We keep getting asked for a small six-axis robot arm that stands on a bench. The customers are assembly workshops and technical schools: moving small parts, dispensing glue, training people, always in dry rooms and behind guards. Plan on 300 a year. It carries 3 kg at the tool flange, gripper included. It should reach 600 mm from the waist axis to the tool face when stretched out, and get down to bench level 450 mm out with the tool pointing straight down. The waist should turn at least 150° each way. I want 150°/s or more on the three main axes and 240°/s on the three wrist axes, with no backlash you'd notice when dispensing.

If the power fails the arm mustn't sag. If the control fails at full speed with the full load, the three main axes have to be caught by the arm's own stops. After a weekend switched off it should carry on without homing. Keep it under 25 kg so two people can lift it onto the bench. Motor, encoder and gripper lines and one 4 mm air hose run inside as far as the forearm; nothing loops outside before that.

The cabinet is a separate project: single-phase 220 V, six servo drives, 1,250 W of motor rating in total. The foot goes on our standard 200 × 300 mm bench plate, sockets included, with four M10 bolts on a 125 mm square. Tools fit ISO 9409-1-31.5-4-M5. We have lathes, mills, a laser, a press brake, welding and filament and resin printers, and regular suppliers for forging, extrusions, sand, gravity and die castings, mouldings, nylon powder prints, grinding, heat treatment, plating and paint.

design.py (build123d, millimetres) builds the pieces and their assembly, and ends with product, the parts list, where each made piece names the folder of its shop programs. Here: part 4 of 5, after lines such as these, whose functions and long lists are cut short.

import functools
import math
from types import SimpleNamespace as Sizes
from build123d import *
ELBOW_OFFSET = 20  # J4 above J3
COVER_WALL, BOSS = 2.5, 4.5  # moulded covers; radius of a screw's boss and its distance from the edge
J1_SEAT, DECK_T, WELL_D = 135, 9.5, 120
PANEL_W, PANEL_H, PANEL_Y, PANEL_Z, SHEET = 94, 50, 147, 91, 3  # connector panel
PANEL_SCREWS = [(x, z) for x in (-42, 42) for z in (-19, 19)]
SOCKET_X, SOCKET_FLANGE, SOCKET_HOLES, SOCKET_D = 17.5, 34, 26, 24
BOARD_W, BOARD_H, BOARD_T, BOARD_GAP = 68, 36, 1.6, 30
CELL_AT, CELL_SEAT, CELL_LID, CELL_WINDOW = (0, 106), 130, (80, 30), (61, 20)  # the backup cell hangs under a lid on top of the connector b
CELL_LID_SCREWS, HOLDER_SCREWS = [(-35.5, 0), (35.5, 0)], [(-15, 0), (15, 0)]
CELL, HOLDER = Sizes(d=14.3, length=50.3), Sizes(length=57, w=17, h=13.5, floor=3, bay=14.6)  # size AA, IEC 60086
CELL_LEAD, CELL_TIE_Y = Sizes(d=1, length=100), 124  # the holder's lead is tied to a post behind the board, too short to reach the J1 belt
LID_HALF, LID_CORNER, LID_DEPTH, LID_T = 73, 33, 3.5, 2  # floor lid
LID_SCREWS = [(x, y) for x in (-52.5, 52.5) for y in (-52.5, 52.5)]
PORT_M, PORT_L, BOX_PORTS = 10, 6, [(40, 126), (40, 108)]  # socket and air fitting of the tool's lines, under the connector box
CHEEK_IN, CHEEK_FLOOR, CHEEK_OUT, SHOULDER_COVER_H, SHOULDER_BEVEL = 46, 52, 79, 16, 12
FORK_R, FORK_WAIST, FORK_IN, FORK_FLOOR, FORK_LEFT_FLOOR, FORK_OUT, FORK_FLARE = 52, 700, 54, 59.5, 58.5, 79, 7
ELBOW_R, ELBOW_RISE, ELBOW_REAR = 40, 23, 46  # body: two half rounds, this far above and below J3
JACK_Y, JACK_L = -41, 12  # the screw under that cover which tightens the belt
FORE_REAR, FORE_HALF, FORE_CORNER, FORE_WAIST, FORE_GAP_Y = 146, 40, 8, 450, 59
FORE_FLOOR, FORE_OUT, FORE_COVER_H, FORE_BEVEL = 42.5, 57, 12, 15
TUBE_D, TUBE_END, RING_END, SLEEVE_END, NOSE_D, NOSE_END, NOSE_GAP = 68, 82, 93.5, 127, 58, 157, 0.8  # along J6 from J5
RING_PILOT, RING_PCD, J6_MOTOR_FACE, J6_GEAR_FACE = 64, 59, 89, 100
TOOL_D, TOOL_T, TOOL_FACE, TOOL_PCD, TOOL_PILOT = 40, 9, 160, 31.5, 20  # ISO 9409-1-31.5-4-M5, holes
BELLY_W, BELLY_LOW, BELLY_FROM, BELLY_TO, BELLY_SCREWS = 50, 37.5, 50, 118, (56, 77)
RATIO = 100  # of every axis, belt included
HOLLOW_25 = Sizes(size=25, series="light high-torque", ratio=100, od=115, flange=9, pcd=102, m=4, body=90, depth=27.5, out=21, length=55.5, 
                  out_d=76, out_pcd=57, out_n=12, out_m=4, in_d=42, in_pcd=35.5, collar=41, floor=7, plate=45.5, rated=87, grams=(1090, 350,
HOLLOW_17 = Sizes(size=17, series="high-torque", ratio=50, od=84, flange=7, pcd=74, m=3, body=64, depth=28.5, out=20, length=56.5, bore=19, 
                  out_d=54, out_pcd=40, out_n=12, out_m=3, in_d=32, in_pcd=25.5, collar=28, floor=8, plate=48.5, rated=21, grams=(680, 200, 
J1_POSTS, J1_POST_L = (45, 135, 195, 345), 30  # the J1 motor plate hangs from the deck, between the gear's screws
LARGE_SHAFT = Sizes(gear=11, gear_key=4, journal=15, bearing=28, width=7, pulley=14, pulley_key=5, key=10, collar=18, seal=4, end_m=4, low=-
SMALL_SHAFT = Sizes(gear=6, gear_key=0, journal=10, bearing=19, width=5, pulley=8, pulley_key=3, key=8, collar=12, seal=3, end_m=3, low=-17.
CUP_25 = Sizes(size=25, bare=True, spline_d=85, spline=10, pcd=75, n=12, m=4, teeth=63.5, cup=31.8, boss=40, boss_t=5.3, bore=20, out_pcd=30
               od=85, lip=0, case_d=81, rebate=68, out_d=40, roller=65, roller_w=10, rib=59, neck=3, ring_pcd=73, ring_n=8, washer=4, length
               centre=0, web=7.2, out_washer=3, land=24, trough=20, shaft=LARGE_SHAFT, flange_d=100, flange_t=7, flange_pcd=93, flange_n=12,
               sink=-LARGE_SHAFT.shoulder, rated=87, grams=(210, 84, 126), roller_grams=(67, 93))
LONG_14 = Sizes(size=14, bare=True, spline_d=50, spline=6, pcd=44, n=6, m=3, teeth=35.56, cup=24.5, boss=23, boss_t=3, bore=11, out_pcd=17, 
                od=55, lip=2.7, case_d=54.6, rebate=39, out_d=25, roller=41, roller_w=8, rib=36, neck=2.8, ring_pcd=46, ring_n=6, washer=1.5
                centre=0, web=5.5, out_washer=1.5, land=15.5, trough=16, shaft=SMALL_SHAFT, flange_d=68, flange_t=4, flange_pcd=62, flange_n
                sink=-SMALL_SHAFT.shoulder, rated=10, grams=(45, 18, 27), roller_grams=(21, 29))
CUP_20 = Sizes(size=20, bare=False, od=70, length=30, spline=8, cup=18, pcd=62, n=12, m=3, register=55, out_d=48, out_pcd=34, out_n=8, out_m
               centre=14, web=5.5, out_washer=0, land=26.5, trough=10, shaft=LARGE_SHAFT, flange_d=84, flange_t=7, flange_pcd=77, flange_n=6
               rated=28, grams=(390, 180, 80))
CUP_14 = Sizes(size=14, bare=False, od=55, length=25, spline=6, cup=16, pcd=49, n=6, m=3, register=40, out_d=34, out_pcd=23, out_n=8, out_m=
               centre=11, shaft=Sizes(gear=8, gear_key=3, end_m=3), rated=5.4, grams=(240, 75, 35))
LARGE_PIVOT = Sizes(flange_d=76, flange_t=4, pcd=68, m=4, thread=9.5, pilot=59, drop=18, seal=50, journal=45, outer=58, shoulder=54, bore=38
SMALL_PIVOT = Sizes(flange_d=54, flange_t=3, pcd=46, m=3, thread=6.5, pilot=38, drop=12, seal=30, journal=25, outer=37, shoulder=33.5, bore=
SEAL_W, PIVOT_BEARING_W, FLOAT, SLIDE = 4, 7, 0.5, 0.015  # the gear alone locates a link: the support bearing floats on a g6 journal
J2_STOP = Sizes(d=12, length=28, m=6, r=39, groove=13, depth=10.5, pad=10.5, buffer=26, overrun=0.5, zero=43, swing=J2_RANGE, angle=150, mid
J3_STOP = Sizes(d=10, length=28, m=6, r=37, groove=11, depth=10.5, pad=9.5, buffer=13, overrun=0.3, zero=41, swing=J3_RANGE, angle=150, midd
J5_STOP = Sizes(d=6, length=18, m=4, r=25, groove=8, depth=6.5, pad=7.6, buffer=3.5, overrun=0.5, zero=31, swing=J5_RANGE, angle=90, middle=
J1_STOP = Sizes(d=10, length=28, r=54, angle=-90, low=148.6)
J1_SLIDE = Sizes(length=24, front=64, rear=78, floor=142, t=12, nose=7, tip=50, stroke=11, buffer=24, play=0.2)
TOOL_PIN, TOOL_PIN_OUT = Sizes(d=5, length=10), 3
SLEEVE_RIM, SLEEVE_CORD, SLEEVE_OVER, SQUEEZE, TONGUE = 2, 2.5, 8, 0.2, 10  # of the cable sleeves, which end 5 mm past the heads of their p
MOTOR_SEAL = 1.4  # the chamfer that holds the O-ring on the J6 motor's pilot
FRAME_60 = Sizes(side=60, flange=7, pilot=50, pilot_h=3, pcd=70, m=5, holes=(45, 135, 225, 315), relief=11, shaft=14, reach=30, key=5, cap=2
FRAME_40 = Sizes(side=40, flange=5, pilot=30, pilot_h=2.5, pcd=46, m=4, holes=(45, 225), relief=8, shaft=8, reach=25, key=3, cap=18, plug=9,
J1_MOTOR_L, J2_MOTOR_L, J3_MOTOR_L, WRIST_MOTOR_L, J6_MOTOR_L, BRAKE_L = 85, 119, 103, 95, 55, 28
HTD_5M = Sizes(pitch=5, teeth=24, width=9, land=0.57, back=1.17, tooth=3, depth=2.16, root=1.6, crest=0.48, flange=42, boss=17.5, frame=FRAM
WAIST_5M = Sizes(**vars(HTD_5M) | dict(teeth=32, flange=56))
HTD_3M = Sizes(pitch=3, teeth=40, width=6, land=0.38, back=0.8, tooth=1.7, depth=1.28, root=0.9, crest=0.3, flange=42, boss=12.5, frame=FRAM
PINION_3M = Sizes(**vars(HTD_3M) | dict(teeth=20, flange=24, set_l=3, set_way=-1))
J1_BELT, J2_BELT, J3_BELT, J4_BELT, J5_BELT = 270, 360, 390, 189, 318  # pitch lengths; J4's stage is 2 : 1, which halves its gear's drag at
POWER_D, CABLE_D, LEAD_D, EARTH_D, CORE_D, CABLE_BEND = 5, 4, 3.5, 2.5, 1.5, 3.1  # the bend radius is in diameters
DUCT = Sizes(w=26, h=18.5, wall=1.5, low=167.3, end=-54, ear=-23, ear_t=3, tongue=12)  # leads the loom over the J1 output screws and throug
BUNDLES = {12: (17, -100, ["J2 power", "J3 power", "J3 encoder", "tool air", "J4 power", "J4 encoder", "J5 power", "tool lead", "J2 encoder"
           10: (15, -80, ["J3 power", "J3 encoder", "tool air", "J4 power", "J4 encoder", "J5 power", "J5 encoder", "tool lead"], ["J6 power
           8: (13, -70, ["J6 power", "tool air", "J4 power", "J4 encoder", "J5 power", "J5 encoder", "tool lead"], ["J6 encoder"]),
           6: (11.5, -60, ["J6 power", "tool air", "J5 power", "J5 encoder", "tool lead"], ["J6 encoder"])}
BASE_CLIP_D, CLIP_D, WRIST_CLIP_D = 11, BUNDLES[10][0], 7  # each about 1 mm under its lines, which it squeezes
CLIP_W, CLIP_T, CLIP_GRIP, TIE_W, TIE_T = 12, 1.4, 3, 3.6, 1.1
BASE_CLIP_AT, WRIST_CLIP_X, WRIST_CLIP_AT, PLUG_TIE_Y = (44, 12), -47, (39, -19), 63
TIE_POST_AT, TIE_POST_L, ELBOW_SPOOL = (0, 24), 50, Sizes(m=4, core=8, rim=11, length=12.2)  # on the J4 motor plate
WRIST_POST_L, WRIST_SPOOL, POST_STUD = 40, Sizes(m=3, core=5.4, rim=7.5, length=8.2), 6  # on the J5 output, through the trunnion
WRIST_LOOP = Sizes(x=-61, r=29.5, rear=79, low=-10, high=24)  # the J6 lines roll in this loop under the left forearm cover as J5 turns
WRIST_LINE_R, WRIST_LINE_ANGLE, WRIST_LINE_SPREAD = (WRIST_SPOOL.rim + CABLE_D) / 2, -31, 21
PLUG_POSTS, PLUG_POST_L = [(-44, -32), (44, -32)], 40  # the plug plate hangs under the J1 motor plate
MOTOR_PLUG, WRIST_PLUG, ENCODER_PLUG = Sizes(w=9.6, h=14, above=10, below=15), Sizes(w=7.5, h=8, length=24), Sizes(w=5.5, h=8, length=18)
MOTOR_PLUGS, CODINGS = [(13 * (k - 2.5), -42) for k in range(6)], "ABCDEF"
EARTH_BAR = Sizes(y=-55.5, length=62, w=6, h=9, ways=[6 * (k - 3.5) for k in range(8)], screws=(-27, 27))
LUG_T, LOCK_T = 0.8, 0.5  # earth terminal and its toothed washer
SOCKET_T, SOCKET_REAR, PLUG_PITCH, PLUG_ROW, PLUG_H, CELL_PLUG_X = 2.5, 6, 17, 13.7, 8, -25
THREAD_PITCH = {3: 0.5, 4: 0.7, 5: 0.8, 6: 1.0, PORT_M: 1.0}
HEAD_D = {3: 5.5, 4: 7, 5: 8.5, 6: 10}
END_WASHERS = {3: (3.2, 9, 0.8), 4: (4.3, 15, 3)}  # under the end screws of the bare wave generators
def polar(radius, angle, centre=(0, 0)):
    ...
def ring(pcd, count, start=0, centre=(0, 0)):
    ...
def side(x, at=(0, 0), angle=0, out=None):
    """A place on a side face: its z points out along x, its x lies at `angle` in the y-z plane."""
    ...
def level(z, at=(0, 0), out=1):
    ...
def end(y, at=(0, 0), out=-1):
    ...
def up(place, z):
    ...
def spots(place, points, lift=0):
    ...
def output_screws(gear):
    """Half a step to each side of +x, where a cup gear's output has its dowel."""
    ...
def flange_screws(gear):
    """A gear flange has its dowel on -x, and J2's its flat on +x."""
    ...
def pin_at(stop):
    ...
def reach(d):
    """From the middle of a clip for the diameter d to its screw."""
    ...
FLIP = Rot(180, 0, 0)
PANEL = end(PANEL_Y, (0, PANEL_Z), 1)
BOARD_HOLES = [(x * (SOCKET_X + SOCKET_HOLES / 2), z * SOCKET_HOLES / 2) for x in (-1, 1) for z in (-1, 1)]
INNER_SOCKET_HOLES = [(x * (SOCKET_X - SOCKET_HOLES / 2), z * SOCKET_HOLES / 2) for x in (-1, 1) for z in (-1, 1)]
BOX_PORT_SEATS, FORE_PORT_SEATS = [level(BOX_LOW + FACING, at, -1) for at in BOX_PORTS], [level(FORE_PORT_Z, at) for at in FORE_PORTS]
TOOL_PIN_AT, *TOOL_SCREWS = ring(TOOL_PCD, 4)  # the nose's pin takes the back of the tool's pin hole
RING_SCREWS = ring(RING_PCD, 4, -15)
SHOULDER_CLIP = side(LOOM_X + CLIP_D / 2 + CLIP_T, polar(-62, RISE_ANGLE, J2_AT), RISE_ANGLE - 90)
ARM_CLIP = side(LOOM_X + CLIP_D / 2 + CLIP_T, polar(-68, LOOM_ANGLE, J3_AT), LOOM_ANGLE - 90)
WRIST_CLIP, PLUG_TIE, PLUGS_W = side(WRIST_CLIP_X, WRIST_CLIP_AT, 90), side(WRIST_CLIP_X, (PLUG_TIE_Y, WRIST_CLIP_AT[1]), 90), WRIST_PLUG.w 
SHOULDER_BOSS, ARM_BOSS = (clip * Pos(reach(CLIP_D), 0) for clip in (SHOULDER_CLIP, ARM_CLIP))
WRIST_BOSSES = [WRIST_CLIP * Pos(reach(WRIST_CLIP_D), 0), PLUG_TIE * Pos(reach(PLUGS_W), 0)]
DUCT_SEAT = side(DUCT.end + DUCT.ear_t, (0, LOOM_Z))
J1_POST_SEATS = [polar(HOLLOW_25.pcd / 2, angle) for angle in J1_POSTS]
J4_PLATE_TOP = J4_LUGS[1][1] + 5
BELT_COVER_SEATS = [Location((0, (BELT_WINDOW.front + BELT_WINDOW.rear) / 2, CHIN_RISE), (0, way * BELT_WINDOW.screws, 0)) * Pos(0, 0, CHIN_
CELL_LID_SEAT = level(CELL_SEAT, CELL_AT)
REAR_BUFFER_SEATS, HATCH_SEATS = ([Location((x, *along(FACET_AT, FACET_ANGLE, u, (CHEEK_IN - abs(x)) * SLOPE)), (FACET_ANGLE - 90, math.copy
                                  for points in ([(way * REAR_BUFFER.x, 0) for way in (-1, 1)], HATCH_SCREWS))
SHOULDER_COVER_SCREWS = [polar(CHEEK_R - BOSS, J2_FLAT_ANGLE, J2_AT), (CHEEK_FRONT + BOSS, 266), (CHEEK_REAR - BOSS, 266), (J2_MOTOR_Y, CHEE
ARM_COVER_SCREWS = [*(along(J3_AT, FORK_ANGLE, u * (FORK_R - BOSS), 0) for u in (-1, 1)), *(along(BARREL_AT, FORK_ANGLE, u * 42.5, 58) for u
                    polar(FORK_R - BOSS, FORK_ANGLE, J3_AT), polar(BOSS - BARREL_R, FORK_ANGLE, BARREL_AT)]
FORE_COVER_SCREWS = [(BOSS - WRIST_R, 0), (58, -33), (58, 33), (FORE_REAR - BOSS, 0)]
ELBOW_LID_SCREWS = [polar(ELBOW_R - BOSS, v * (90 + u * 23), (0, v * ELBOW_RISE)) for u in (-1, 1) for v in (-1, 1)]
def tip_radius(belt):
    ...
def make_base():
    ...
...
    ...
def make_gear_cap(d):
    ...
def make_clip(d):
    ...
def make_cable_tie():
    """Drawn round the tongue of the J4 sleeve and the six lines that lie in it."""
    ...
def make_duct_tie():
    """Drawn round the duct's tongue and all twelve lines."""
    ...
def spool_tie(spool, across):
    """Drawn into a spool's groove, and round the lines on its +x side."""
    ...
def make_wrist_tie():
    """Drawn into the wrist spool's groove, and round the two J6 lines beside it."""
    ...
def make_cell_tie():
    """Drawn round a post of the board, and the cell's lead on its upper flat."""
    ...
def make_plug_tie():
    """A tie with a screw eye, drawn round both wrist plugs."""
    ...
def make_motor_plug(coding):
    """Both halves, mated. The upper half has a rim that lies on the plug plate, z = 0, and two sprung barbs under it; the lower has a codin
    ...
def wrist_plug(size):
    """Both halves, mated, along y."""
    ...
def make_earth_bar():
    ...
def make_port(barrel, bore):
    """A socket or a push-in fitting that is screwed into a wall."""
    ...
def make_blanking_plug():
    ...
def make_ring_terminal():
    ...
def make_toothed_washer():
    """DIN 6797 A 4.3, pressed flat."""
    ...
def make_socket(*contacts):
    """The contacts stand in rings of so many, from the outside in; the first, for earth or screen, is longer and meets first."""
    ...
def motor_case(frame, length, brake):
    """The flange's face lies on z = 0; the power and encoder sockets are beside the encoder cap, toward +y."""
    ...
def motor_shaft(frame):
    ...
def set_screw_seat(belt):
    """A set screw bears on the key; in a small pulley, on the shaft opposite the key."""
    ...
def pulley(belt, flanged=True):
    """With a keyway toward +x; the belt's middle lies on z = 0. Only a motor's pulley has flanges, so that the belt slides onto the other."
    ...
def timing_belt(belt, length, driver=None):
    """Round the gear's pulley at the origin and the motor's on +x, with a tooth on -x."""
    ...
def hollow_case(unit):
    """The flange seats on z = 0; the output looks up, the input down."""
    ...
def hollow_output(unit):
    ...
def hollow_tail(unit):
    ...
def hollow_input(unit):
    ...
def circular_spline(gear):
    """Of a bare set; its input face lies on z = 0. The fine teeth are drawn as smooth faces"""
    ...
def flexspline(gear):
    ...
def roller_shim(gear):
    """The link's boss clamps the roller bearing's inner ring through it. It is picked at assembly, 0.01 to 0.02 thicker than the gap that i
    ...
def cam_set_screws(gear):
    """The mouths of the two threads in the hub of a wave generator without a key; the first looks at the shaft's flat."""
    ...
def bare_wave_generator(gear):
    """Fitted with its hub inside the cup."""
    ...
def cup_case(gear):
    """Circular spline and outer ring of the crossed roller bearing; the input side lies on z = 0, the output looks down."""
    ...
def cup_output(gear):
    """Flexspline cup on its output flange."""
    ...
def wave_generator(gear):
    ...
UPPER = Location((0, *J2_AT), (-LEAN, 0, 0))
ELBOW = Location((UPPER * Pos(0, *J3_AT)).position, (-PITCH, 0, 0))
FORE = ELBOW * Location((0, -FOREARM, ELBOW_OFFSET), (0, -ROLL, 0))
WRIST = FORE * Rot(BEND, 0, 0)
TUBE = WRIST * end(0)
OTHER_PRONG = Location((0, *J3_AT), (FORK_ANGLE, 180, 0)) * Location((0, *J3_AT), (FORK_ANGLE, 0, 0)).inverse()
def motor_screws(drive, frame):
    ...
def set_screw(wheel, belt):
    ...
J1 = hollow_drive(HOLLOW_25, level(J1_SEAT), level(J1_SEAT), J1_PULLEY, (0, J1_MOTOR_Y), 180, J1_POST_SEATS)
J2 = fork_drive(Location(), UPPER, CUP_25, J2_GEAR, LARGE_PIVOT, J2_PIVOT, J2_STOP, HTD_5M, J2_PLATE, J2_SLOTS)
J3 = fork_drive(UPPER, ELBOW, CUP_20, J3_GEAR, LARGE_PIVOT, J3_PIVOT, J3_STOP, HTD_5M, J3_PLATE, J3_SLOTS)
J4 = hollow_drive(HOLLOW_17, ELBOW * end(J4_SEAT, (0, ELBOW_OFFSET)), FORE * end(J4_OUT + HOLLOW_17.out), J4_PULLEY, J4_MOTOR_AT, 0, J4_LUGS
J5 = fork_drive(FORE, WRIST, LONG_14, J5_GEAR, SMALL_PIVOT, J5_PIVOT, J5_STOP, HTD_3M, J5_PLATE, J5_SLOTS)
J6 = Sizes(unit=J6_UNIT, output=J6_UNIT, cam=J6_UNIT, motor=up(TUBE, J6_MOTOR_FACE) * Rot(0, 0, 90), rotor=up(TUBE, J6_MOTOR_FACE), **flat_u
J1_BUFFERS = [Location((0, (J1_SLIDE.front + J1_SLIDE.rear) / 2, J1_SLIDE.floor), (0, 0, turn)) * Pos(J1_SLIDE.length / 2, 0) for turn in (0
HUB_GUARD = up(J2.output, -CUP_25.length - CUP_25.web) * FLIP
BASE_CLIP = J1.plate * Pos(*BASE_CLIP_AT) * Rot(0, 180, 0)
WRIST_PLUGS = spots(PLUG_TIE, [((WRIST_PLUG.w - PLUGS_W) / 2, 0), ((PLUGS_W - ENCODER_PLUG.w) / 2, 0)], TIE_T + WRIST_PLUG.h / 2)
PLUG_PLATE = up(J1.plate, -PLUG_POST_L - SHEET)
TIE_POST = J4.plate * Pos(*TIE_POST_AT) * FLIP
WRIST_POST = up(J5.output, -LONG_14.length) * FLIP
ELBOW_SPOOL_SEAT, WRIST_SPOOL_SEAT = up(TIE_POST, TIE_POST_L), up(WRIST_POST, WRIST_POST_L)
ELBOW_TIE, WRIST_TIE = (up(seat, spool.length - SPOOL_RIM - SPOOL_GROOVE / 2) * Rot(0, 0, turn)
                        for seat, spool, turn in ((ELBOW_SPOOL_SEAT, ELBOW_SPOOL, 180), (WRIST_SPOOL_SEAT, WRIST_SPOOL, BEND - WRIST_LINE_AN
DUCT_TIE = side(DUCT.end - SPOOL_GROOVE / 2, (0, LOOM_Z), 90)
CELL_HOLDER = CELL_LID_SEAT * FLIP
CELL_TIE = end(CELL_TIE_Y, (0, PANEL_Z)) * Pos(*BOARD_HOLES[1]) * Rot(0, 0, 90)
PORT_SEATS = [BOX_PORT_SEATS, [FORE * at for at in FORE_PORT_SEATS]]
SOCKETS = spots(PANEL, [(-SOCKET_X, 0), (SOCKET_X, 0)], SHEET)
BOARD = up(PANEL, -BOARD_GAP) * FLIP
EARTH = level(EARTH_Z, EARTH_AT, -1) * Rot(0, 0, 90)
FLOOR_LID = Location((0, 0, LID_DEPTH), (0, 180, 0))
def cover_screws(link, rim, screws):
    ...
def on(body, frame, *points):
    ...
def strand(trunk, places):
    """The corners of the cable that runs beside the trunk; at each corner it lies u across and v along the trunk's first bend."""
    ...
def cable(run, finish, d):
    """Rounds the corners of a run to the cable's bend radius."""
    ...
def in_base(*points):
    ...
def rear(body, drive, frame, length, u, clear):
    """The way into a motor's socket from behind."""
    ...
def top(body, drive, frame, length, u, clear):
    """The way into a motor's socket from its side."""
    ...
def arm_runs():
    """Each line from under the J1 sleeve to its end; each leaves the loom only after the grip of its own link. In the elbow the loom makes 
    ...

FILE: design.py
def wrist_lines():
    """From the J6 motor's sockets along the post to the spool, where they are tied; then in the loop, through the clip, to their plugs."""
    lines, loop, (y, z) = [], WRIST_LOOP, WRIST_CLIP_AT
    for u, plug, size, finish in zip((-1, 1), WRIST_PLUGS, (WRIST_PLUG, ENCODER_PLUG), ("orange rubber", "black rubber")):
        inset, beside = CABLE_D * (u > 0), polar(WRIST_LINE_R, WRIST_LINE_ANGLE + u * WRIST_LINE_SPREAD)
        socket, r = rear("wrist", J6, FRAME_40, J6_MOTOR_L, -u, 6)[::-1], loop.r - inset
        bow = [(30, loop.low + inset), (loop.rear - inset, loop.low + inset), (loop.rear - inset, loop.high - inset), (40, loop.high - inset),
               *(polar(r / math.cos(math.pi / 8), angle) for angle in (67.5, 112.5, 157.5, 202.5, 247.5)), (10, -r)]
        clipped = [(WRIST_CLIP_X - CLIP_T - WRIST_CLIP_D / 2, y + v * (CLIP_W / 2 + 2), z + u * (WRIST_CLIP_D - CABLE_D + 0.5) / 2) for v in (-1, 1)]
        run = socket + on("wrist", FORE, (-13.6, *beside), (loop.x, *beside)) + on("forearm", FORE, *((loop.x, *at) for at in bow), *clipped)
        lines.append(cable(run + on("forearm", FORE * plug, (0, -size.length / 2, 0)), finish, CABLE_D))
    return lines


def power_lines(runs):
    """From the power socket to the plug plate, with a bow that lets the panel out; on from there in a loop over the floor lid. The earth cores end on the bar."""
    lines, plate_top = [], PLUG_PLATE.position.Z + SHEET
    plug_top, plug_low, bar_top = plate_top + MOTOR_PLUG.above, plate_top - MOTOR_PLUG.below, plate_top + EARTH_BAR.h
    (to_screw, *ways, from_socket), back = EARTH_BAR.ways, PANEL_Y - SOCKET_REAR
    for k, ((x, y), way) in enumerate(zip(MOTOR_PLUGS, ways)):
        pin, lane, z, drop = (k - 2) * LEAD_D - SOCKET_X, (k % 2) * LEAD_D - 48, (k // 2) * LEAD_D, back - 11.5
        lines.append(cable(in_base((pin, back, PANEL_Z), (pin, drop, PANEL_Z), (pin, drop, 59 + z), (lane, 88, 59 + z), (lane, 52, 106 + z), (lane, 12, 72 + z), (lane, -2, 72 + z),
                                   (x, y + 2, 72 + z), (x, y + 2, plug_top)), "orange rubber", LEAD_D))
        lines.append(cable(in_base((x, y - 4, plug_top), (x, y - 4, plug_top + 6), (way, EARTH_BAR.y, plug_top + 6), (way, EARTH_BAR.y, bar_top)), "green and yellow plastic", CORE_D))
        run = runs[f"J{k + 1} power"] if k else top("base", J1, FRAME_60, J1_MOTOR_L, 1, 16)
        foot = run[0][1]
        low = 12.5 - 0.7 * foot.Y if k else foot.Z
        lines.append(cable(in_base((x, y, plug_low), (x, y, low), *[(foot.X, foot.Y, low)] * (k > 0)) + run, "orange rubber", CABLE_D if k == 5 else POWER_D))
    lug = (EARTH * Pos(9, 0, LOCK_T + 2.2)).position
    feed = in_base((-SOCKET_X, back, PANEL_Z + 7), (-SOCKET_X, back - 9, PANEL_Z + 7), (-SOCKET_X, back - 9, 117), (-41, back - 14, 117), (-41, 86, 118), (-51, 24, 104), (-48, -10, 83), (from_socket, EARTH_BAR.y, 83),
                   (from_socket, EARTH_BAR.y, bar_top))
    bond = in_base((to_screw, EARTH_BAR.y, bar_top), (to_screw, EARTH_BAR.y, 70), (-54, -37, 70), (-54, -37, lug.Z), (lug.X, -20, lug.Z), tuple(lug))
    return lines + [cable(run, "green and yellow plastic", EARTH_D) for run in (feed, bond)]


def signal_lines(runs):
    """From the board, each with a bow that lets the panel out, and from the tool's ports; through the clip, and on in a loop over the floor lid."""
    (x, y), z, mouth = BASE_CLIP_AT, J1.plate.position.Z - CLIP_T - BASE_CLIP_D / 2, PANEL_Y - BOARD_GAP - BOARD_T - PLUG_H
    clipped = in_base((x, y + 32, z), (x, y - 24, z), (x, y - 24, 12))
    in_clip = dict(zip(("J2 encoder", "J3 encoder", "tool air", "J6 encoder", "J5 encoder", "J4 encoder", "tool lead"), [*ring(2 * CABLE_D, 6, 240), (0, 0)]))
    lines = [cable(in_base((SOCKET_X, PANEL_Y - SOCKET_REAR, PANEL_Z), (SOCKET_X, PANEL_Y - BOARD_GAP + PLUG_H, PANEL_Z)), "black rubber", 2 * CABLE_D)]

    def from_board(joint, *onward):
        row, column = divmod(joint - 1, 3)
        u, v, lane = PLUG_PITCH * (column - 1), PANEL_Z + PLUG_ROW * (2 * row - 1), mouth - 17.5 + 4.5 * row
        return in_base((u, mouth, v), (u, lane, v), (onward[0][0], lane, onward[0][2]), *onward)

    lines.append(cable(from_board(1, (35, -2, 58), (35, -2, 15.5)) + top("base", J1, FRAME_60, J1_MOTOR_L, -1, 13), "black rubber", CABLE_D))
    for line, (u, v) in in_clip.items():
        (_, first), corner, (_, last) = strand(clipped, [(u, v)] * 3)
        if line.startswith("tool"):
            port = BOX_PORT_SEATS[line == "tool air"].position
            start = in_base((port.X, port.Y, port.Z + PORT_L), (port.X, port.Y, z - 5 * (line == "tool air")))
        else:
            start = from_board(int(line[1]), (max(first.X, 45), y + 58, first.Z + (-19 if int(line[1]) > 3 else 28)))
        foot = runs[line][0][1]
        low = 13 - 0.8 * foot.X
        run = start + in_base(tuple(first)) + [corner] + in_base((last.X, last.Y, low), (foot.X, foot.Y, low)) + runs[line]
        lines.append(cable(run, "blue plastic" if line == "tool air" else "black rubber", CABLE_D))
    return lines


def cell_lead():
    """From the holder, with a bow behind the board that lets the lid be turned over; through the tie, and over the board's edge to its plug."""
    (x, y), z, mouth = CELL_AT, CELL_SEAT - HOLDER.h + 3, PANEL_Y - BOARD_GAP - BOARD_T - PLUG_H
    tie, back, over = (CELL_TIE * Pos((HEAD_D[3] + CELL_LEAD.d) / 2, 0)).position, y + HOLDER.w / 2, PANEL_Z + BOARD_H / 2 + CELL_LEAD.d
    run = in_base((x - 26, back, z), (x - 26, back + 5, z), (x - 8, back + 5, z), (x - 8, back + 7, z - 7), (tie.X, tie.Y + 6, tie.Z), (tie.X, tie.Y - 3, tie.Z),
                  (tie.X, PANEL_Y - BOARD_GAP, over), (tie.X, mouth - 4, over), (CELL_PLUG_X, mouth - 4, PANEL_Z), (CELL_PLUG_X, mouth, PANEL_Z))
    return cable(run, "red plastic", CELL_LEAD.d)


def loom():
    runs = arm_runs()
    return power_lines(runs) + signal_lines(runs) + wrist_lines() + [cell_lead()]


# ---------------------------------------------------------------- words for the product
def copies(name, count, first=1):
    return [f"{name}-{first + k}" for k in range(count)]


def single(*names):
    return [f"{name}-1" for name in names]


def way_of(place, z=1):
    return list(Plane(place).z_dir * z)


def put(names, place=Location(), travel=40):
    """A step of assembly, along the place's z axis: from above it, or from below if the travel is negative."""
    return {"put": [names] if isinstance(names, str) else names, "from": way_of(place, math.copysign(1, travel)), "travel": abs(travel)}


def hinge(name, fixed, moves, place, reach=None, pose=0):
    return {"name": name, "type": "hinge", "on": fixed, "moves": moves, "at": list(place.position), "axis": way_of(place)} | ({"range": [-reach - pose, reach - pose]} if reach else {})


def threads(places, m, depth, male=False):
    return [{"male": male, "d": m, "pitch": THREAD_PITCH[m], "from": list(at.position), "to": list(up(at, -depth).position)} for at in places]


def made(material, finish, *names):
    return {name: {"folder": name.lower().replace(" ", "_"), "material": material, "finish": finish} for name in names}


def bought(name, material, finish, grams, **more):
    return {"bought": name, "material": material, "finish": finish, "grams": grams, **more}


def standard(size, *names):
    return {name: {"bought": size} for name in names}


def motor_pieces(joint, frame, rating, grams):
    name = f"AC servo motor 220 V {rating}, {frame.side} mm frame, keyed shaft, 17-bit absolute encoder"
    shaft = round(0.00616 * frame.shaft ** 2 * (frame.reach + 0.6 * frame.side))
    return {f"{joint} motor case": bought(name, "aluminium 6061", "black paint", grams - shaft),
            f"{joint} motor shaft": bought(name, "alloy steel", "bright steel", shaft, threads=threads([level(frame.reach)], frame.key, 2 * frame.key))}


def hollow_pieces(joint, unit):
    name = f"strain wave reducer, {unit.series} hollow unit {unit.size}, {unit.ratio} to 1, {unit.rated} N m, bore {unit.bore}"
    holes = ([], threads(spots(level(unit.out), output_screws(unit)), unit.out_m, 1.5 * unit.out_m), threads([level(hollow_tail(unit), at, -1) for at in ring(unit.in_pcd, 6)], 3, 4.5))
    return {f"{joint} gear {part}": bought(name, "alloy steel", "grey steel", grams, threads=tapped_holes) for part, grams, tapped_holes in zip(("case", "output", "input"), unit.grams, holes)}


def cup_pieces(joint, gear):
    name = f"strain wave reducer, flat cup unit {gear.size} with crossed roller bearing, {RATIO} to 1, {gear.rated} N m"
    holes = threads([level(-gear.length, at, -1) for at in output_screws(gear)], gear.out_m, gear.length - gear.cup - 2)
    return {f"{joint} gear case": bought(name, "alloy steel", "grey steel", gear.grams[0]),
            f"{joint} gear output": bought(name, "alloy steel", "bright steel", gear.grams[1], threads=holes),
            f"{joint} gear input": bought(name, "bearing steel", "bright steel", gear.grams[2]),
            f"{joint} O-ring": {"bought": f"ORING {gear.register - 3}x1"},
            f"{joint} gear cap": bought(f"sealing cap {gear.centre} x 3, NBR", "rubber", "black rubber", gear.centre / 12)}


def set_pieces(joint, gear):
    name = f"strain wave reducer, high-torque cup component set {gear.size}, {RATIO} to 1, {gear.rated} N m"
    roller = f"crossed roller bearing {gear.out_d} x {gear.roller} x {gear.roller_w}, sealed"
    bore, outside, t = END_WASHERS[gear.shaft.end_m]
    return {f"{joint} circular spline": bought(name, "cast iron", "grey steel", gear.grams[0]), f"{joint} flexspline": bought(name, "alloy steel", "bright steel", gear.grams[1]),
            f"{joint} gear input": bought(name, "bearing steel", "bright steel", gear.grams[2], threads=threads(cam_set_screws(gear), 3, (gear.hub - gear.shaft.gear) / 2)),
            f"{joint} roller bearing inner": bought(roller, "bearing steel", "bright steel", gear.roller_grams[0]),
            f"{joint} roller bearing outer": bought(roller, "bearing steel", "bright steel", gear.roller_grams[1]),
            f"{joint} shim": bought(f"precision shim ring {gear.out_d} x {2 * gear.land:g} x {shim_t(gear)}, in steps of 0.01", "spring steel", "bright steel",
                                    round(0.00616 * shim_t(gear) * (4 * gear.land ** 2 - gear.out_d ** 2), 1)),
            f"{joint} end washer": bought(f"shaft end washer {bore} x {outside} x {t}, zinc steel", "steel", "zinc steel", round(0.00616 * t * (outside ** 2 - bore ** 2), 1)),
            f"{joint} O-ring": {"bought": f"ORING {gear.rebate - 2}x1"}}


def input_bearing_pieces(size, number, shaft, grams):
    """Both rings are pressed, so its clearance is C3; it lies outside the gear's grease, so it has shields and its own."""
    name = f"ball bearing {number}-2Z/C3, {shaft.journal} x {shaft.bearing} x {shaft.width}"
    return {f"{size} input bearing {part}": bought(name, "bearing steel", "bright steel", share) for part, share in zip(("inner", "outer"), grams)}


def pulley_piece(belt, kind="flanged"):
    root = tip_radius(belt) - belt.depth
    return bought(f"{kind} timing pulley HTD {belt.pitch}M, {belt.teeth} teeth, {belt.width} mm belt, bore {belt.frame.shaft}, keyway", "aluminium 6061", "aluminium",
                  round(4.6 * belt.width * (belt.teeth * belt.pitch / 120) ** 2, 1), threads=threads([side(belt.set_way * root)], belt.set_m, root - set_screw_seat(belt)))


def hard_pin(pin):
    return bought(f"hardened dowel pin ISO 8734 {pin.d} x {pin.length}", "bearing steel", "bright steel", round(0.00616 * pin.d ** 2 * pin.length, 1))


def diamond_pin(pin):
    return bought(f"hardened diamond locating pin, head {pin.d - pin.play:g}, shank {pin.shank} m6, {pin.length} long", "bearing steel", "bright steel", round(0.00616 * pin.shank ** 2 * pin.length, 1))


def pull_pin(pin):
    return bought(f"hardened pull dowel ISO 8735 {pin.d} x {pin.length}, M{pin.m}", "bearing steel", "bright steel", round(0.00616 * (pin.d ** 2 * pin.length - 1.5 * pin.m ** 3), 1),
                  threads=threads([level(pin.length)], pin.m, 1.5 * pin.m))


def clip_piece(d):
    return bought(f"nylon P-clip {d} mm, {CLIP_W} wide, M4, black", "PA6", "black plastic", 1.6)


def belt_piece(belt, length):
    return bought(f"timing belt HTD {belt.pitch}M, {belt.width} wide, endless, {length} long", "rubber", "black rubber", round(length * belt.width * belt.pitch / 1500, 1), flexible=True)


def standoff_piece(m, length, stud, metal="steel"):
    other = threads([Location()], m, stud, male=True) if stud else threads([FLIP], m, 8)
    material, finish, grams = ("steel", "zinc steel", m * m * length / 45) if metal == "steel" else ("aluminium 6061", "aluminium", m * m * length / 130)
    return bought(f"hexagon standoff M{m} x {length}, {'male' if stud else 'female'}-female, {metal}", material, finish, round(grams, 1), threads=threads([level(length)], m, 8) + other)


def gear_parts(joint):
    return single(f"{joint} gear case", f"{joint} gear output", f"{joint} gear input")


def motor_group(joint, drive, belt, size, k):
    """A motor on its plate, with its pulley."""
    return {"group": f"{joint} motor", "steps": [
        {"put": single(f"{joint} motor case", f"{joint} motor shaft")}, put(f"{joint} motor plate-1", drive.motor),
        put(copies(f"{joint} motor screw", len(belt.frame.holes)), drive.motor, -130), put(f"{size} pulley-{k}", drive.motor),
        put(f"{size} set screw-{k}", set_screw(drive.driver, belt), 25)]}


def hollow_group(joint, drive):
    return {"group": f"{joint} gear", "steps": [{"put": gear_parts(joint)}, put(f"{joint} gear pulley-1", drive.seat, -20), put(copies(f"{joint} pulley screw", 6), drive.seat, -20)]}


def flat_steps(joint, drive, gear):
    """A housed unit goes onto its flange and shaft in one piece."""
    axis = drive.shaft
    return [put(f"{joint} O-ring-1", axis, -25), put(gear_parts(joint), axis, -25), put(copies(f"{joint} gear screw", gear.n), axis, -60), put(f"{joint} end screw-1", axis, -45),
            put(f"{joint} gear cap-1", axis, -15)]


def output_group(joint, drive, gear):
    """The bearing and the output go into the case, and the cup is screwed on from inside."""
    axis = drive.shaft
    return {"group": f"{joint} output", "steps": [
        {"put": single(f"{joint} gear case")}, put(single(f"{joint} roller bearing inner", f"{joint} roller bearing outer"), axis, -20), put(f"{joint} bearing ring-1", axis, -15),
        put(copies(f"{joint} ring screw", gear.ring_n), axis, -15), put(f"{joint} gear output-1", axis, 50), put(f"{joint} output dowel-1", axis, -15), put(f"{joint} flexspline-1", axis, 45),
        put(f"{joint} cup washer-1", axis, 40), put(copies(f"{joint} cup screw", gear.out_n), axis, 50), put(f"{joint} O-ring-2", axis, 20), put(f"{joint} circular spline-1", axis, 20)]}


def bare_steps(joint, drive, gear):
    """The wave generator is fixed on the shaft; then the greased cup is turned over it. Grease keeps the shim on the output until the link is screwed on."""
    axis = drive.shaft
    return [put(f"{joint} gear input-1", axis, -25), put(f"{joint} end washer-1", axis, -15), put(f"{joint} end screw-1", axis, -20),
            *(put(f"{joint} cam set screw-{k}", at, 40) for k, at in enumerate(drive.set_screws, 1)),
            put(f"{joint} O-ring-1", axis, -30), put(f"@{joint} output", axis, -35), put(copies(f"{joint} gear screw", gear.n), axis, 45), put(f"{joint} shim-1", axis, -15)]


def fork_steps(joint, drive, gear, belt, size, k, wheel, guard=()):
    """Closes a fork: the gear as a cartridge from the right, then screws, bearing, seal and trunnion from the left. k counts the joints of this size."""
    axis, bearings = drive.shaft, [[f"{size} input bearing {part}-{n}" for part in ("inner", "outer")] for n in (2 * k - 1, 2 * k)]
    return [*([output_group(joint, drive, gear)] if gear.bare else []),
            # A sleeve backs the first bearing's inner ring through the empty seat while the shaft goes in; then the second is pressed by both rings at once, with the shaft's end and the flange backed.
            {"group": f"{joint} gear", "steps": [
                {"put": single(f"{joint} gear flange")}, put(bearings[0], axis, -25), put(f"{size} input seal-{k}", axis, -15), put(f"{size} input shaft-{k}", axis, -50), put(bearings[1], axis, 30),
                *(put(f"{size} {part} key-{k}", at, 55) for part, at in zip(("pulley", "gear"), drive.keys)), put(f"{size} gear pulley-{k}", axis, 25),
                put(f"{size} set screw-{wheel}", set_screw(drive.belt, belt), 50), *(bare_steps if gear.bare else flat_steps)(joint, drive, gear)]},
            put(f"{joint} flange dowel-1", axis), put(f"@{joint} gear", axis, 90), put(copies(f"{joint} flange screw", len(drive.flange_screws)), axis), *([put(f"{joint} output washer-1", axis, -130)] if gear.bare else []), put(copies(f"{joint} output screw", gear.out_n), axis, -130),
            *(put(name, axis, -100) for name in guard), put([f"{size} support bearing {part}-{k}" for part in ("inner", "outer")], axis, -65), put(f"{size} seal-{k}", axis, -60),
            put(f"{joint} stop pin-1", axis, -60), put(f"{size} trunnion-{k}", axis, -65), put(copies(f"{size} trunnion screw", 6, 6 * k - 5), axis, -60), put(f"{size} bush-{k}", axis, -65)]


def motor_steps(joint, drive, belt, size, k, travel):
    # The belt is hung on the motor's pulley and slid onto the gear's
    # The plate is then drawn along its slots with a spring balance (J4's is pushed by its jack screw), and screwed down with the belt taut.
    return [motor_group(joint, drive, belt, size, k), put(f"@{joint} motor", drive.motor, travel), {"put": single(f"{joint} belt"), "in_place": "wound"},
            put(copies(f"{joint} plate screw", len(drive.plate_screws)), drive.motor, travel)]


def fork_bodies(joint, drive, gear, size, k, wheel):
    """The copies of a fork joint that sit on the fork, on the link in it, and on the input shaft."""
    bearings = {part: copies(f"{size} input bearing {part}", 2, 2 * k - 1) for part in ("inner", "outer")}
    parts = Sizes(fork=[*single(f"{joint} gear case", f"{joint} gear flange", f"{joint} flange dowel", f"{joint} O-ring", f"{joint} stop pin"), *copies(f"{joint} gear screw", gear.n), *bearings["outer"],
                        *copies(f"{joint} flange screw", len(flange_screws(gear))), *(f"{size} {part}-{k}" for part in ("input seal", "trunnion", "bush", "support bearing inner")),
                        *copies(f"{size} trunnion screw", 6, 6 * k - 5)],
                  link=[*single(f"{joint} gear output", f"{joint} output dowel"), *copies(f"{joint} output screw", gear.out_n), *copies(f"{joint} buffer", 2),
                        f"{size} support bearing outer-{k}", f"{size} seal-{k}"],
                  shaft=[*single(f"{joint} gear input", f"{joint} end screw"), f"{size} input shaft-{k}", *(f"{size} {part} key-{k}" for part, _ in zip(("pulley", "gear"), drive.keys)),
                         *bearings["inner"], f"{size} gear pulley-{k}", f"{size} set screw-{wheel}"])
    if gear.bare:
        parts.fork += [*single(f"{joint} circular spline", f"{joint} roller bearing outer", f"{joint} bearing ring"), f"{joint} O-ring-2", *copies(f"{joint} ring screw", gear.ring_n)]
        parts.link += [*single(f"{joint} flexspline", f"{joint} roller bearing inner", f"{joint} shim", f"{joint} cup washer", f"{joint} output washer"), *copies(f"{joint} cup screw", gear.out_n)]
        parts.shaft += [f"{joint} end washer-1", *copies(f"{joint} cam set screw", len(drive.set_screws))]
    else:
        parts.link += single(f"{joint} gear cap")
    return parts


def fork_joins(joint, gear, holder, link, size, k):
    pairs = [(f"{size} input bearing inner-{n}", f"{size} input shaft-{k}") for n in (2 * k - 1, 2 * k)] + [(f"{size} input bearing outer-{n}", f"{joint} gear flange-1") for n in (2 * k - 1, 2 * k)]
    pairs += [(f"{size} input seal-{k}", f"{joint} gear flange-1"), (f"{size} support bearing outer-{k}", link), (f"{size} seal-{k}", link),
              (f"{joint} stop pin-1", holder), (f"{joint} flange dowel-1", holder), (f"{joint} output dowel-1", f"{joint} gear output-1" if gear.bare else link)]
    if gear.bare:
        pairs += [(f"{joint} roller bearing inner-1", f"{joint} gear output-1"), (f"{joint} roller bearing outer-1", f"{joint} gear case-1")]
    return [[*pair, "press"] for pair in pairs] + [[f"{size} bush-{k}", f"{size} trunnion-{k}", "snap"]] + [[pad, link, "glue"] for pad in copies(f"{joint} buffer", 2)]

def motor_body(joint, frame):
    return [*single(f"{joint} motor case", f"{joint} motor plate", f"{joint} belt"), *copies(f"{joint} motor screw", len(frame.holes)), *copies(f"{joint} plate screw", 4)]


if __name__ == "__main__":
    large_motor_shaft, small_motor_shaft = motor_shaft(FRAME_60), motor_shaft(FRAME_40)
    large_pulley, large_gear_pulley = pulley(HTD_5M), pulley(HTD_5M, False)
    wrist_motor = motor_case(FRAME_40, WRIST_MOTOR_L, True)
    large_bearing, small_bearing = ((s.journal, s.bearing, s.width) for s in (LARGE_SHAFT, SMALL_SHAFT))
    large_support, small_support = ((p.journal, p.outer, PIVOT_BEARING_W) for p in (LARGE_PIVOT, SMALL_PIVOT))
    large_roller, small_roller = ((g.out_d, g.roller, g.roller_w) for g in (CUP_25, LONG_14))
    plug_seats = spots(PLUG_PLATE, MOTOR_PLUGS, SHEET)
    assembly = Compound(children=[
        Location() * make_base(),  # Base-1
        Location() * make_shoulder(),  # Shoulder-1
        UPPER * make_upper_arm(),  # Upper arm-1
        ELBOW * make_elbow(),  # Elbow-1
        FORE * make_forearm(),  # Forearm-1
        WRIST * make_wrist_housing(),  # Wrist housing-1
        Pos(CHEEK_OUT, 0, 0) * make_shoulder_belt_cover(),  # Shoulder belt cover-1
        Pos(-CHEEK_OUT, 0, 0) * make_shoulder_cable_cover(),  # Shoulder cable cover-1
        *[UPPER * turn * Pos(FORK_OUT, 0, 0) * make_arm_cover() for turn in (Location(), OTHER_PRONG)],  # Arm cover
        *[FORE * Rot(0, turn, 0) * Pos(FORE_OUT, 0, 0) * make_forearm_cover() for turn in (0, 180)],  # Forearm cover
        ELBOW * Location((0, ELBOW_REAR, 0), (0, 0, 90)) * make_elbow_lid(),  # Elbow lid-1
        WRIST * make_belly_cover(),  # Belly cover-1
        *[at * make_screw(3, 8) for at in cover_screws(Location(), CHEEK_OUT, SHOULDER_COVER_SCREWS)],  # Shoulder cover screw
        *[at * make_screw(3, 8) for at in cover_screws(UPPER, FORK_OUT, ARM_COVER_SCREWS)],  # Arm cover screw
        *[at * make_screw(3, 8) for at in cover_screws(FORE, FORE_OUT, FORE_COVER_SCREWS)],  # Forearm cover screw
        *[ELBOW * end(ELBOW_REAR + COVER_WALL, at, 1) * make_screw(3, 8) for at in ELBOW_LID_SCREWS],  # Elbow lid screw
        *[WRIST * level(-BELLY_LOW, (0, -y), -1) * make_sunk_screw(3, 8) for y in BELLY_SCREWS],  # Belly cover screw
        Location() * make_shoulder_hatch(),  # Shoulder hatch-1
        *[up(at, COVER_WALL) * make_sunk_screw(3, 8) for at in HATCH_SEATS],  # Hatch screw
        ELBOW * make_elbow_belt_cover(),  # Elbow belt cover-1
        *[ELBOW * up(at, COVER_WALL) * make_sunk_screw(3, 6) for at in BELT_COVER_SEATS],  # Belt cover screw
        FORE * end(FORE_GAP_Y) * make_blanking_plug(),  # Forearm plug-1
        FLOOR_LID * make_floor_lid(),  # Floor lid-1
        *[at * make_sunk_screw(3, 6) for at in spots(FLOOR_LID, LID_SCREWS, LID_T)],  # Floor lid screw
        PANEL * make_connector_panel(),  # Connector panel-1
        *[at * make_screw(3, 8) for at in spots(PANEL, PANEL_SCREWS, SHEET)],  # Panel screw
        SOCKETS[0] * make_socket(15, 8, 3),  # Power socket-1
        SOCKETS[1] * make_socket(12, 6),  # Signal socket-1
        *[at * make_screw(3, 6) for at in spots(PANEL, INNER_SOCKET_HOLES, SHEET + SOCKET_T)],  # Socket screw
        *[at * make_screw(3, 10) for at in spots(PANEL, BOARD_HOLES, SHEET + SOCKET_T)],  # Board post screw
        *[at * make_standoff(3, BOARD_GAP, 0) for at in spots(PANEL, BOARD_HOLES, -BOARD_GAP)],  # Board post
        BOARD * make_encoder_board(),  # Encoder board-1
        *[at * make_screw(3, 6) for at in spots(BOARD, BOARD_HOLES, BOARD_T)],  # Board screw
        CELL_TIE * make_cell_tie(),  # Cell tie-1
        CELL_LID_SEAT * make_cell_lid(),  # Cell lid-1
        *[at * make_screw(3, 8) for at in spots(CELL_LID_SEAT, CELL_LID_SCREWS, SHEET)],  # Cell lid screw
        CELL_HOLDER * make_cell_holder(),  # Cell holder-1
        *[at * make_sunk_screw(3, 6) for at in spots(CELL_HOLDER, HOLDER_SCREWS, HOLDER.floor)],  # Holder screw
        CELL_HOLDER * side(-CELL.length / 2, (0, HOLDER.floor + CELL.d / 2), out=1) * make_cell(),  # Backup cell-1
        *[seats[0] * make_port(8, 5.5) for seats in PORT_SEATS],  # Tool socket
        *[seats[1] * make_port(9.5, CABLE_D) for seats in PORT_SEATS],  # Air fitting
        Location() * make_loom_duct(),  # Loom duct-1
        DUCT_SEAT * Pos(DUCT.ear, 0, DUCT.ear_t) * make_screw(4, 8),  # Duct screw-1
        DUCT_TIE * make_duct_tie(),  # Duct tie-1
        HUB_GUARD * make_hub_guard(),  # Hub guard-1
        *[at * make_clip(CLIP_D) for at in (SHOULDER_CLIP, UPPER * ARM_CLIP)],  # Loom clip
        BASE_CLIP * make_clip(BASE_CLIP_D),  # Base clip-1
        FORE * WRIST_CLIP * make_clip(WRIST_CLIP_D),  # Wrist clip-1
        *[up(at, CLIP_GRIP) * make_screw(4, 10) for at in (SHOULDER_BOSS, UPPER * ARM_BOSS, BASE_CLIP * Pos(reach(BASE_CLIP_D), 0))],  # Clip screw
        *[FORE * up(at, CLIP_GRIP) * make_screw(4, 8) for at in WRIST_BOSSES],  # Wrist clip screw
        FORE * WRIST_PLUGS[0] * wrist_plug(WRIST_PLUG),  # Wrist plug-1
        FORE * WRIST_PLUGS[1] * wrist_plug(ENCODER_PLUG),  # Wrist encoder plug-1
        FORE * PLUG_TIE * make_plug_tie(),  # Plug tie-1
        TIE_POST * make_standoff(4, TIE_POST_L, POST_STUD),  # Tie post-1
        ELBOW_SPOOL_SEAT * make_elbow_spool(),  # Elbow spool-1
        up(ELBOW_SPOOL_SEAT, ELBOW_SPOOL.length) * make_screw(4, 18),  # Elbow spool screw-1
        ELBOW_TIE * spool_tie(ELBOW_SPOOL, BUNDLES[8][0]),  # Elbow tie-1
        WRIST_POST * make_standoff(3, WRIST_POST_L, POST_STUD),  # Wrist post-1
        WRIST_SPOOL_SEAT * make_wrist_spool(),  # Wrist spool-1
        up(WRIST_SPOOL_SEAT, WRIST_SPOOL.length) * make_screw(3, 14),  # Wrist spool screw-1
        WRIST_TIE * make_wrist_tie(),  # Wrist tie-1
        *[at * FLIP * make_standoff(4, PLUG_POST_L, 6) for at in spots(J1.plate, PLUG_POSTS)],  # Plug post
        PLUG_PLATE * make_plug_plate(),  # Plug plate-1
        *[at * FLIP * make_screw(4, 10) for at in spots(PLUG_PLATE, PLUG_POSTS)],  # Plug plate screw
        plug_seats[0] * make_motor_plug("A"),  # Motor plug-1
        plug_seats[1] * make_motor_plug("B"),  # Motor plug B-1
        plug_seats[2] * make_motor_plug("C"),  # Motor plug C-1
        plug_seats[3] * make_motor_plug("D"),  # Motor plug D-1
        plug_seats[4] * make_motor_plug("E"),  # Motor plug E-1
        plug_seats[5] * make_motor_plug("F"),  # Motor plug F-1
        PLUG_PLATE * Pos(0, EARTH_BAR.y, SHEET) * make_earth_bar(),  # Earth bar-1
        *[PLUG_PLATE * Pos(x, EARTH_BAR.y, SHEET + EARTH_BAR.h) * make_screw(3, 12) for x in EARTH_BAR.screws],  # Earth bar screw
        EARTH * make_toothed_washer(),  # Earth washer-1
        up(EARTH, LOCK_T) * make_ring_terminal(),  # Earth terminal-1
        up(EARTH, LUG_T + LOCK_T) * make_screw(4, 10),  # Earth screw-1
        J1.seat * hollow_case(HOLLOW_25),  # J1 gear case-1
        J1.output * hollow_output(HOLLOW_25),  # J1 gear output-1
        J1.shaft * hollow_input(HOLLOW_25),  # J1 gear input-1
        *[at * make_screw(4, 16) for at in J1.gear_screws],  # J1 gear screw
        *[at * make_screw(4, 12) for at in J1.output_screws],  # J1 output screw
        J1.wheel * make_j1_gear_pulley(),  # J1 gear pulley-1
        *[at * make_screw(3, 12) for at in J1.wheel_screws],  # J1 pulley screw
        J1.sleeve * make_j1_cable_sleeve(),  # J1 cable sleeve-1
        J1.sleeve_ring * make_o_ring(HOLLOW_25.collar - 1, SLEEVE_CORD),  # J1 sleeve O-ring-1
        *[at * FLIP * make_standoff(4, J1_POST_L, 8) for at in spots(J1.seat, J1_POST_SEATS, -DECK_T)],  # J1 post
        J1.plate * make_j1_motor_plate(),  # J1 motor plate-1
        *[at * make_screw(4, 12) for at in J1.plate_screws],  # J1 plate screw
        J1.motor * motor_case(FRAME_60, J1_MOTOR_L, False),  # J1 motor case-1
        J1.rotor * large_motor_shaft,  # J1 motor shaft-1
        *[at * make_screw(5, 12) for at in motor_screws(J1, FRAME_60)],  # J1 motor screw
        J1.driver * pulley(WAIST_5M),  # Waist pulley-1
        set_screw(J1.driver, WAIST_5M) * make_set_screw(WAIST_5M.set_m, WAIST_5M.set_l),  # Waist set screw-1
        J1.belt * timing_belt(WAIST_5M, J1_BELT),  # J1 belt-1
        level(J1_STOP.low, pin_at(J1_STOP)) * make_dowel(J1_STOP.d, J1_STOP.length),  # J1 stop pin-1
        J2.stop_pin * make_pull_dowel(J2_STOP.d, J2_STOP.length, J2_STOP.m),  # J2 stop pin-1
        J3.stop_pin * make_pull_dowel(J3_STOP.d, J3_STOP.length, J3_STOP.m),  # J3 stop pin-1
        J5.stop_pin * make_pull_dowel(J5_STOP.d, J5_STOP.length, J5_STOP.m),  # J5 stop pin-1
        level(J1_SLIDE.floor) * make_j1_stop_slide(),  # J1 stop slide-1
        *[at * make_j1_buffer() for at in J1_BUFFERS],  # J1 buffer
        *[at * make_rear_buffer() for at in REAR_BUFFER_SEATS],  # J2 rear buffer
        *[at * make_j2_buffer() for at in J2.buffers],  # J2 buffer
        *[at * make_j3_buffer() for at in J3.buffers],  # J3 buffer
        *[at * make_j5_buffer() for at in J5.buffers],  # J5 buffer
        J2.output_pin * make_dowel(CUP_25.pin.d, CUP_25.pin.length),  # J2 output dowel-1
        J3.output_pin * make_diamond_pin(),  # J3 output dowel-1
        J5.output_pin * make_dowel(LONG_14.pin.d, LONG_14.pin.length),  # J5 output dowel-1
        J2.flange_pin * make_dowel(CUP_25.flange_pin.d, CUP_25.flange_pin.length),  # J2 flange dowel-1
        J3.flange_pin * make_dowel(CUP_20.flange_pin.d, CUP_20.flange_pin.length),  # J3 flange dowel-1
        J5.flange_pin * make_dowel(LONG_14.flange_pin.d, LONG_14.flange_pin.length),  # J5 flange dowel-1
        J2.unit * circular_spline(CUP_25),  # J2 circular spline-1
        J2.output * flexspline(CUP_25),  # J2 flexspline-1
        J2.cam * bare_wave_generator(CUP_25),  # J2 gear input-1
        J2.unit * make_j2_gear_case(),  # J2 gear case-1
        J2.output * make_j2_gear_output(),  # J2 gear output-1
        J2.roller * make_bearing_ring(*large_roller, False, 0.48),  # J2 roller bearing inner-1
        J2.roller * make_bearing_ring(*large_roller, True, 0.48),  # J2 roller bearing outer-1
        J2.shim * roller_shim(CUP_25),  # J2 shim-1
        J2.ring * make_j2_bearing_ring(),  # J2 bearing ring-1
        *[at * make_sunk_screw(3, 8) for at in J2.ring_screws],  # J2 ring screw
        J2.washer * make_j2_cup_washer(),  # J2 cup washer-1
        *[at * make_screw(6, 16) for at in J2.cup_screws],  # J2 cup screw
        J2.flange * make_j2_gear_flange(),  # J2 gear flange-1
        *[at * make_o_ring(CUP_25.rebate - 2) for at in J2.o_rings],  # J2 O-ring
        J2.end_washer * make_washer(*END_WASHERS[4]),  # J2 end washer-1
        J2.end_screw * make_screw(4, 12),  # J2 end screw-1
        *[at * make_screw(4, 30) for at in J2.gear_screws],  # J2 gear screw
        *[at * make_screw(4, 16) for at in J2.flange_screws],  # J2 flange screw
        J2.out_washer * make_j2_output_washer(),  # J2 output washer-1
        *[at * make_screw(6, 14) for at in J2.output_screws],  # J2 output screw
        J2.plate * make_j2_motor_plate(),  # J2 motor plate-1
        *[at * make_screw(4, 14) for at in J2.plate_screws],  # J2 plate screw
        J2.motor * motor_case(FRAME_60, J2_MOTOR_L, True),  # J2 motor case-1
        J2.rotor * large_motor_shaft,  # J2 motor shaft-1
        *[at * make_screw(5, 14) for at in motor_screws(J2, FRAME_60)],  # J2 motor screw
        J2.belt * timing_belt(HTD_5M, J2_BELT),  # J2 belt-1
        J3.unit * cup_case(CUP_20),  # J3 gear case-1
        J3.output * cup_output(CUP_20),  # J3 gear output-1
        J3.cam * wave_generator(CUP_20),  # J3 gear input-1
        J3.flange * make_j3_gear_flange(),  # J3 gear flange-1
        J3.o_ring * make_o_ring(CUP_20.register - 3),  # J3 O-ring-1
        J3.cap * make_gear_cap(CUP_20.centre),  # J3 gear cap-1
        J3.end_screw * make_screw(4, 8),  # J3 end screw-1
        *[at * make_screw(3, 35) for at in J3.gear_screws],  # J3 gear screw
        *[at * make_screw(4, 16) for at in J3.flange_screws],  # J3 flange screw
        *[at * make_screw(5, 14) for at in J3.output_screws],  # J3 output screw
        J3.plate * make_j3_motor_plate(),  # J3 motor plate-1
        *[at * make_screw(4, 14) for at in J3.plate_screws],  # J3 plate screw
        J3.motor * motor_case(FRAME_60, J3_MOTOR_L, True),  # J3 motor case-1
        J3.rotor * large_motor_shaft,  # J3 motor shaft-1
        *[at * make_screw(5, 14) for at in motor_screws(J3, FRAME_60)],  # J3 motor screw
        J3.belt * timing_belt(HTD_5M, J3_BELT),  # J3 belt-1
        *[j.shaft * make_large_input_shaft() for j in (J2, J3)],  # Large input shaft
        *[at * make_bearing_ring(*large_bearing, False) for at in J2.bearings + J3.bearings],  # Large input bearing inner
        *[at * make_bearing_ring(*large_bearing, True) for at in J2.bearings + J3.bearings],  # Large input bearing outer
        *[j.input_seal * make_seal(LARGE_SHAFT.collar, LARGE_SHAFT.bearing, LARGE_SHAFT.seal) for j in (J2, J3)],  # Large input seal
        *[j.keys[1] * make_key(LARGE_SHAFT.gear_key, 8) for j in (J2, J3)],  # Large gear key
        *[j.keys[0] * make_key(LARGE_SHAFT.pulley_key, LARGE_SHAFT.key) for j in (J2, J3)],  # Large pulley key
        *[j.trunnion * make_large_trunnion() for j in (J2, J3)],  # Large trunnion
        *[j.trunnion * make_large_bush() for j in (J2, J3)],  # Large bush
        *[j.bearing * make_bearing_ring(*large_support, False) for j in (J2, J3)],  # Large support bearing inner
        *[j.bearing * make_bearing_ring(*large_support, True) for j in (J2, J3)],  # Large support bearing outer
        *[j.seal * make_seal(LARGE_PIVOT.seal, LARGE_PIVOT.outer) for j in (J2, J3)],  # Large seal
        *[at * make_screw(4, 12) for at in J2.trunnion_screws + J3.trunnion_screws],  # Large trunnion screw
        *[j.driver * large_pulley for j in (J2, J3)],  # Large pulley
        *[j.belt * large_gear_pulley for j in (J2, J3)],  # Large gear pulley
        *[set_screw(at, HTD_5M) * make_set_screw(HTD_5M.set_m, HTD_5M.set_l) for at in (J2.driver, J3.driver, J2.belt, J3.belt)],  # Large set screw
        J4.seat * hollow_case(HOLLOW_17),  # J4 gear case-1
        J4.output * hollow_output(HOLLOW_17),  # J4 gear output-1
        J4.shaft * hollow_input(HOLLOW_17),  # J4 gear input-1
        *[at * make_screw(3, 12) for at in J4.gear_screws],  # J4 gear screw

        *[at * make_screw(3, 12) for at in J4.output_screws],  # J4 output screw
        J4.wheel * make_j4_gear_pulley(),  # J4 gear pulley-1
        *[at * make_screw(3, 12) for at in J4.wheel_screws],  # J4 pulley screw
        J4.sleeve * make_j4_cable_sleeve(),  # J4 cable sleeve-1
        J4.sleeve_ring * make_o_ring(HOLLOW_17.collar - 1, SLEEVE_CORD),  # J4 sleeve O-ring-1
        up(J4.sleeve, HOLLOW_17.floor + TONGUE / 2) * make_cable_tie(),  # Cable tie-1
        ELBOW * level(ELBOW_OFFSET + J4_PLATE_TOP + JACK_L, (0, JACK_Y)) * make_set_screw(4, JACK_L),  # J4 jack screw-1
        J4.plate * make_j4_motor_plate(),  # J4 motor plate-1
        *[at * make_screw(3, 12) for at in J4.plate_screws],  # J4 plate screw
        J4.motor * wrist_motor,  # J4 motor case-1
        J4.rotor * small_motor_shaft,  # J4 motor shaft-1
        *[at * make_screw(4, 10) for at in motor_screws(J4, FRAME_40)],  # J4 motor screw
        J4.driver * pulley(PINION_3M),  # Roll pulley-1
        set_screw(J4.driver, PINION_3M) * make_set_screw(PINION_3M.set_m, PINION_3M.set_l),  # Roll set screw-1
        J4.belt * timing_belt(HTD_3M, J4_BELT, PINION_3M),  # J4 belt-1
        J5.unit * circular_spline(LONG_14),  # J5 circular spline-1
        J5.output * flexspline(LONG_14),  # J5 flexspline-1
        J5.cam * bare_wave_generator(LONG_14),  # J5 gear input-1
        J5.unit * make_j5_gear_case(),  # J5 gear case-1
        J5.output * make_j5_gear_output(),  # J5 gear output-1
        J5.roller * make_bearing_ring(*small_roller, False, 0.48),  # J5 roller bearing inner-1
        J5.roller * make_bearing_ring(*small_roller, True, 0.48),  # J5 roller bearing outer-1
        J5.shim * roller_shim(LONG_14),  # J5 shim-1
        J5.ring * make_j5_bearing_ring(),  # J5 bearing ring-1
        *[at * make_sunk_screw(3, 8) for at in J5.ring_screws],  # J5 ring screw
        J5.washer * make_j5_cup_washer(),  # J5 cup washer-1
        *[at * make_screw(4, 10) for at in J5.cup_screws],  # J5 cup screw
        J5.flange * make_j5_gear_flange(),  # J5 gear flange-1
        *[at * make_o_ring(LONG_14.rebate - 2) for at in J5.o_rings],  # J5 O-ring
        J5.end_washer * make_washer(*END_WASHERS[3]),  # J5 end washer-1
        J5.end_screw * make_screw(3, 6),  # J5 end screw-1
        *[at * make_screw(3, 25) for at in J5.gear_screws],  # J5 gear screw
        *[at * make_set_screw(3, 4) for at in J5.set_screws],  # J5 cam set screw
        *[at * make_screw(3, 10) for at in J5.flange_screws],  # J5 flange screw
        J5.out_washer * make_j5_output_washer(),  # J5 output washer-1
        *[at * make_screw(4, 10) for at in J5.output_screws],  # J5 output screw
        J5.plate * make_j5_motor_plate(),  # J5 motor plate-1
        *[at * make_screw(3, 12) for at in J5.plate_screws],  # J5 plate screw
        J5.motor * wrist_motor,  # J5 motor case-1
        J5.rotor * small_motor_shaft,  # J5 motor shaft-1
        *[at * make_screw(4, 10) for at in motor_screws(J5, FRAME_40)],  # J5 motor screw
        J5.belt * timing_belt(HTD_3M, J5_BELT),  # J5 belt-1
        J5.shaft * make_small_input_shaft(),  # Small input shaft-1
        *[at * make_bearing_ring(*small_bearing, False) for at in J5.bearings],  # Small input bearing inner
        *[at * make_bearing_ring(*small_bearing, True) for at in J5.bearings],  # Small input bearing outer
        J5.input_seal * make_seal(SMALL_SHAFT.collar, SMALL_SHAFT.bearing, SMALL_SHAFT.seal),  # Small input seal-1
        J5.keys[0] * make_key(SMALL_SHAFT.pulley_key, SMALL_SHAFT.key),  # Small pulley key-1
        J5.trunnion * make_small_trunnion(),  # Small trunnion-1
        J5.trunnion * make_small_bush(),  # Small bush-1
        J5.bearing * make_bearing_ring(*small_support, False),  # Small support bearing inner-1
        J5.bearing * make_bearing_ring(*small_support, True),  # Small support bearing outer-1
        J5.seal * make_seal(SMALL_PIVOT.seal, SMALL_PIVOT.outer),  # Small seal-1
        *[at * make_sunk_screw(3, 8) for at in J5.trunnion_screws],  # Small trunnion screw
        J5.driver * pulley(HTD_3M),  # Small pulley-1
        J5.belt * pulley(HTD_3M, False),  # Small gear pulley-1
        *[set_screw(at, HTD_3M) * make_set_screw(HTD_3M.set_m, HTD_3M.set_l) for at in (J5.driver, J5.belt)],  # Small set screw
        TUBE * make_wrist_ring(),  # Wrist ring-1
        *[at * make_screw(3, 16) for at in spots(TUBE, RING_SCREWS, RING_END - 3.5)],  # Ring screw
        J6.motor * motor_case(FRAME_40, J6_MOTOR_L, False),  # J6 motor case-1
        up(J6.rotor, 0.3 * MOTOR_SEAL) * make_o_ring(FRAME_40.pilot),  # J6 motor O-ring-1
        J6.rotor * small_motor_shaft,  # J6 motor shaft-1
        *[at * make_screw(4, 12) for at in motor_screws(J6, FRAME_40)],  # J6 motor screw
        J6.unit * cup_case(CUP_14),  # J6 gear case-1
        J6.output * cup_output(CUP_14),  # J6 gear output-1
        J6.cam * wave_generator(CUP_14),  # J6 gear input-1
        J6.o_ring * make_o_ring(CUP_14.register - 3),  # J6 O-ring-1
        J6.cap * make_gear_cap(CUP_14.centre),  # J6 gear cap-1
        J6.end_screw * make_screw(3, 6),  # J6 end screw-1
        TUBE * make_gear_sleeve(),  # Gear sleeve-1
        *[at * make_sunk_screw(3, 35) for at in spots(TUBE, ring(CUP_14.pcd, CUP_14.n), SLEEVE_END)],  # J6 gear screw
        TUBE * make_nose(),  # Nose-1
        *[at * make_screw(3, 20) for at in spots(TUBE, output_screws(CUP_14), J6_GEAR_FACE + CUP_14.length + 15)],  # J6 output screw
        TUBE * Pos(*TOOL_PIN_AT, TOOL_FACE - TOOL_T + TOOL_PIN_OUT - TOOL_PIN.length) * make_dowel(TOOL_PIN.d, TOOL_PIN.length),  # Tool flange pin-1
        TUBE * make_tool_flange(),  # Tool flange-1
        *[at * make_screw(3, 12) for at in spots(TUBE, TOOL_SCREWS, TOOL_FACE - 3.5)],  # Tool flange screw
    ])
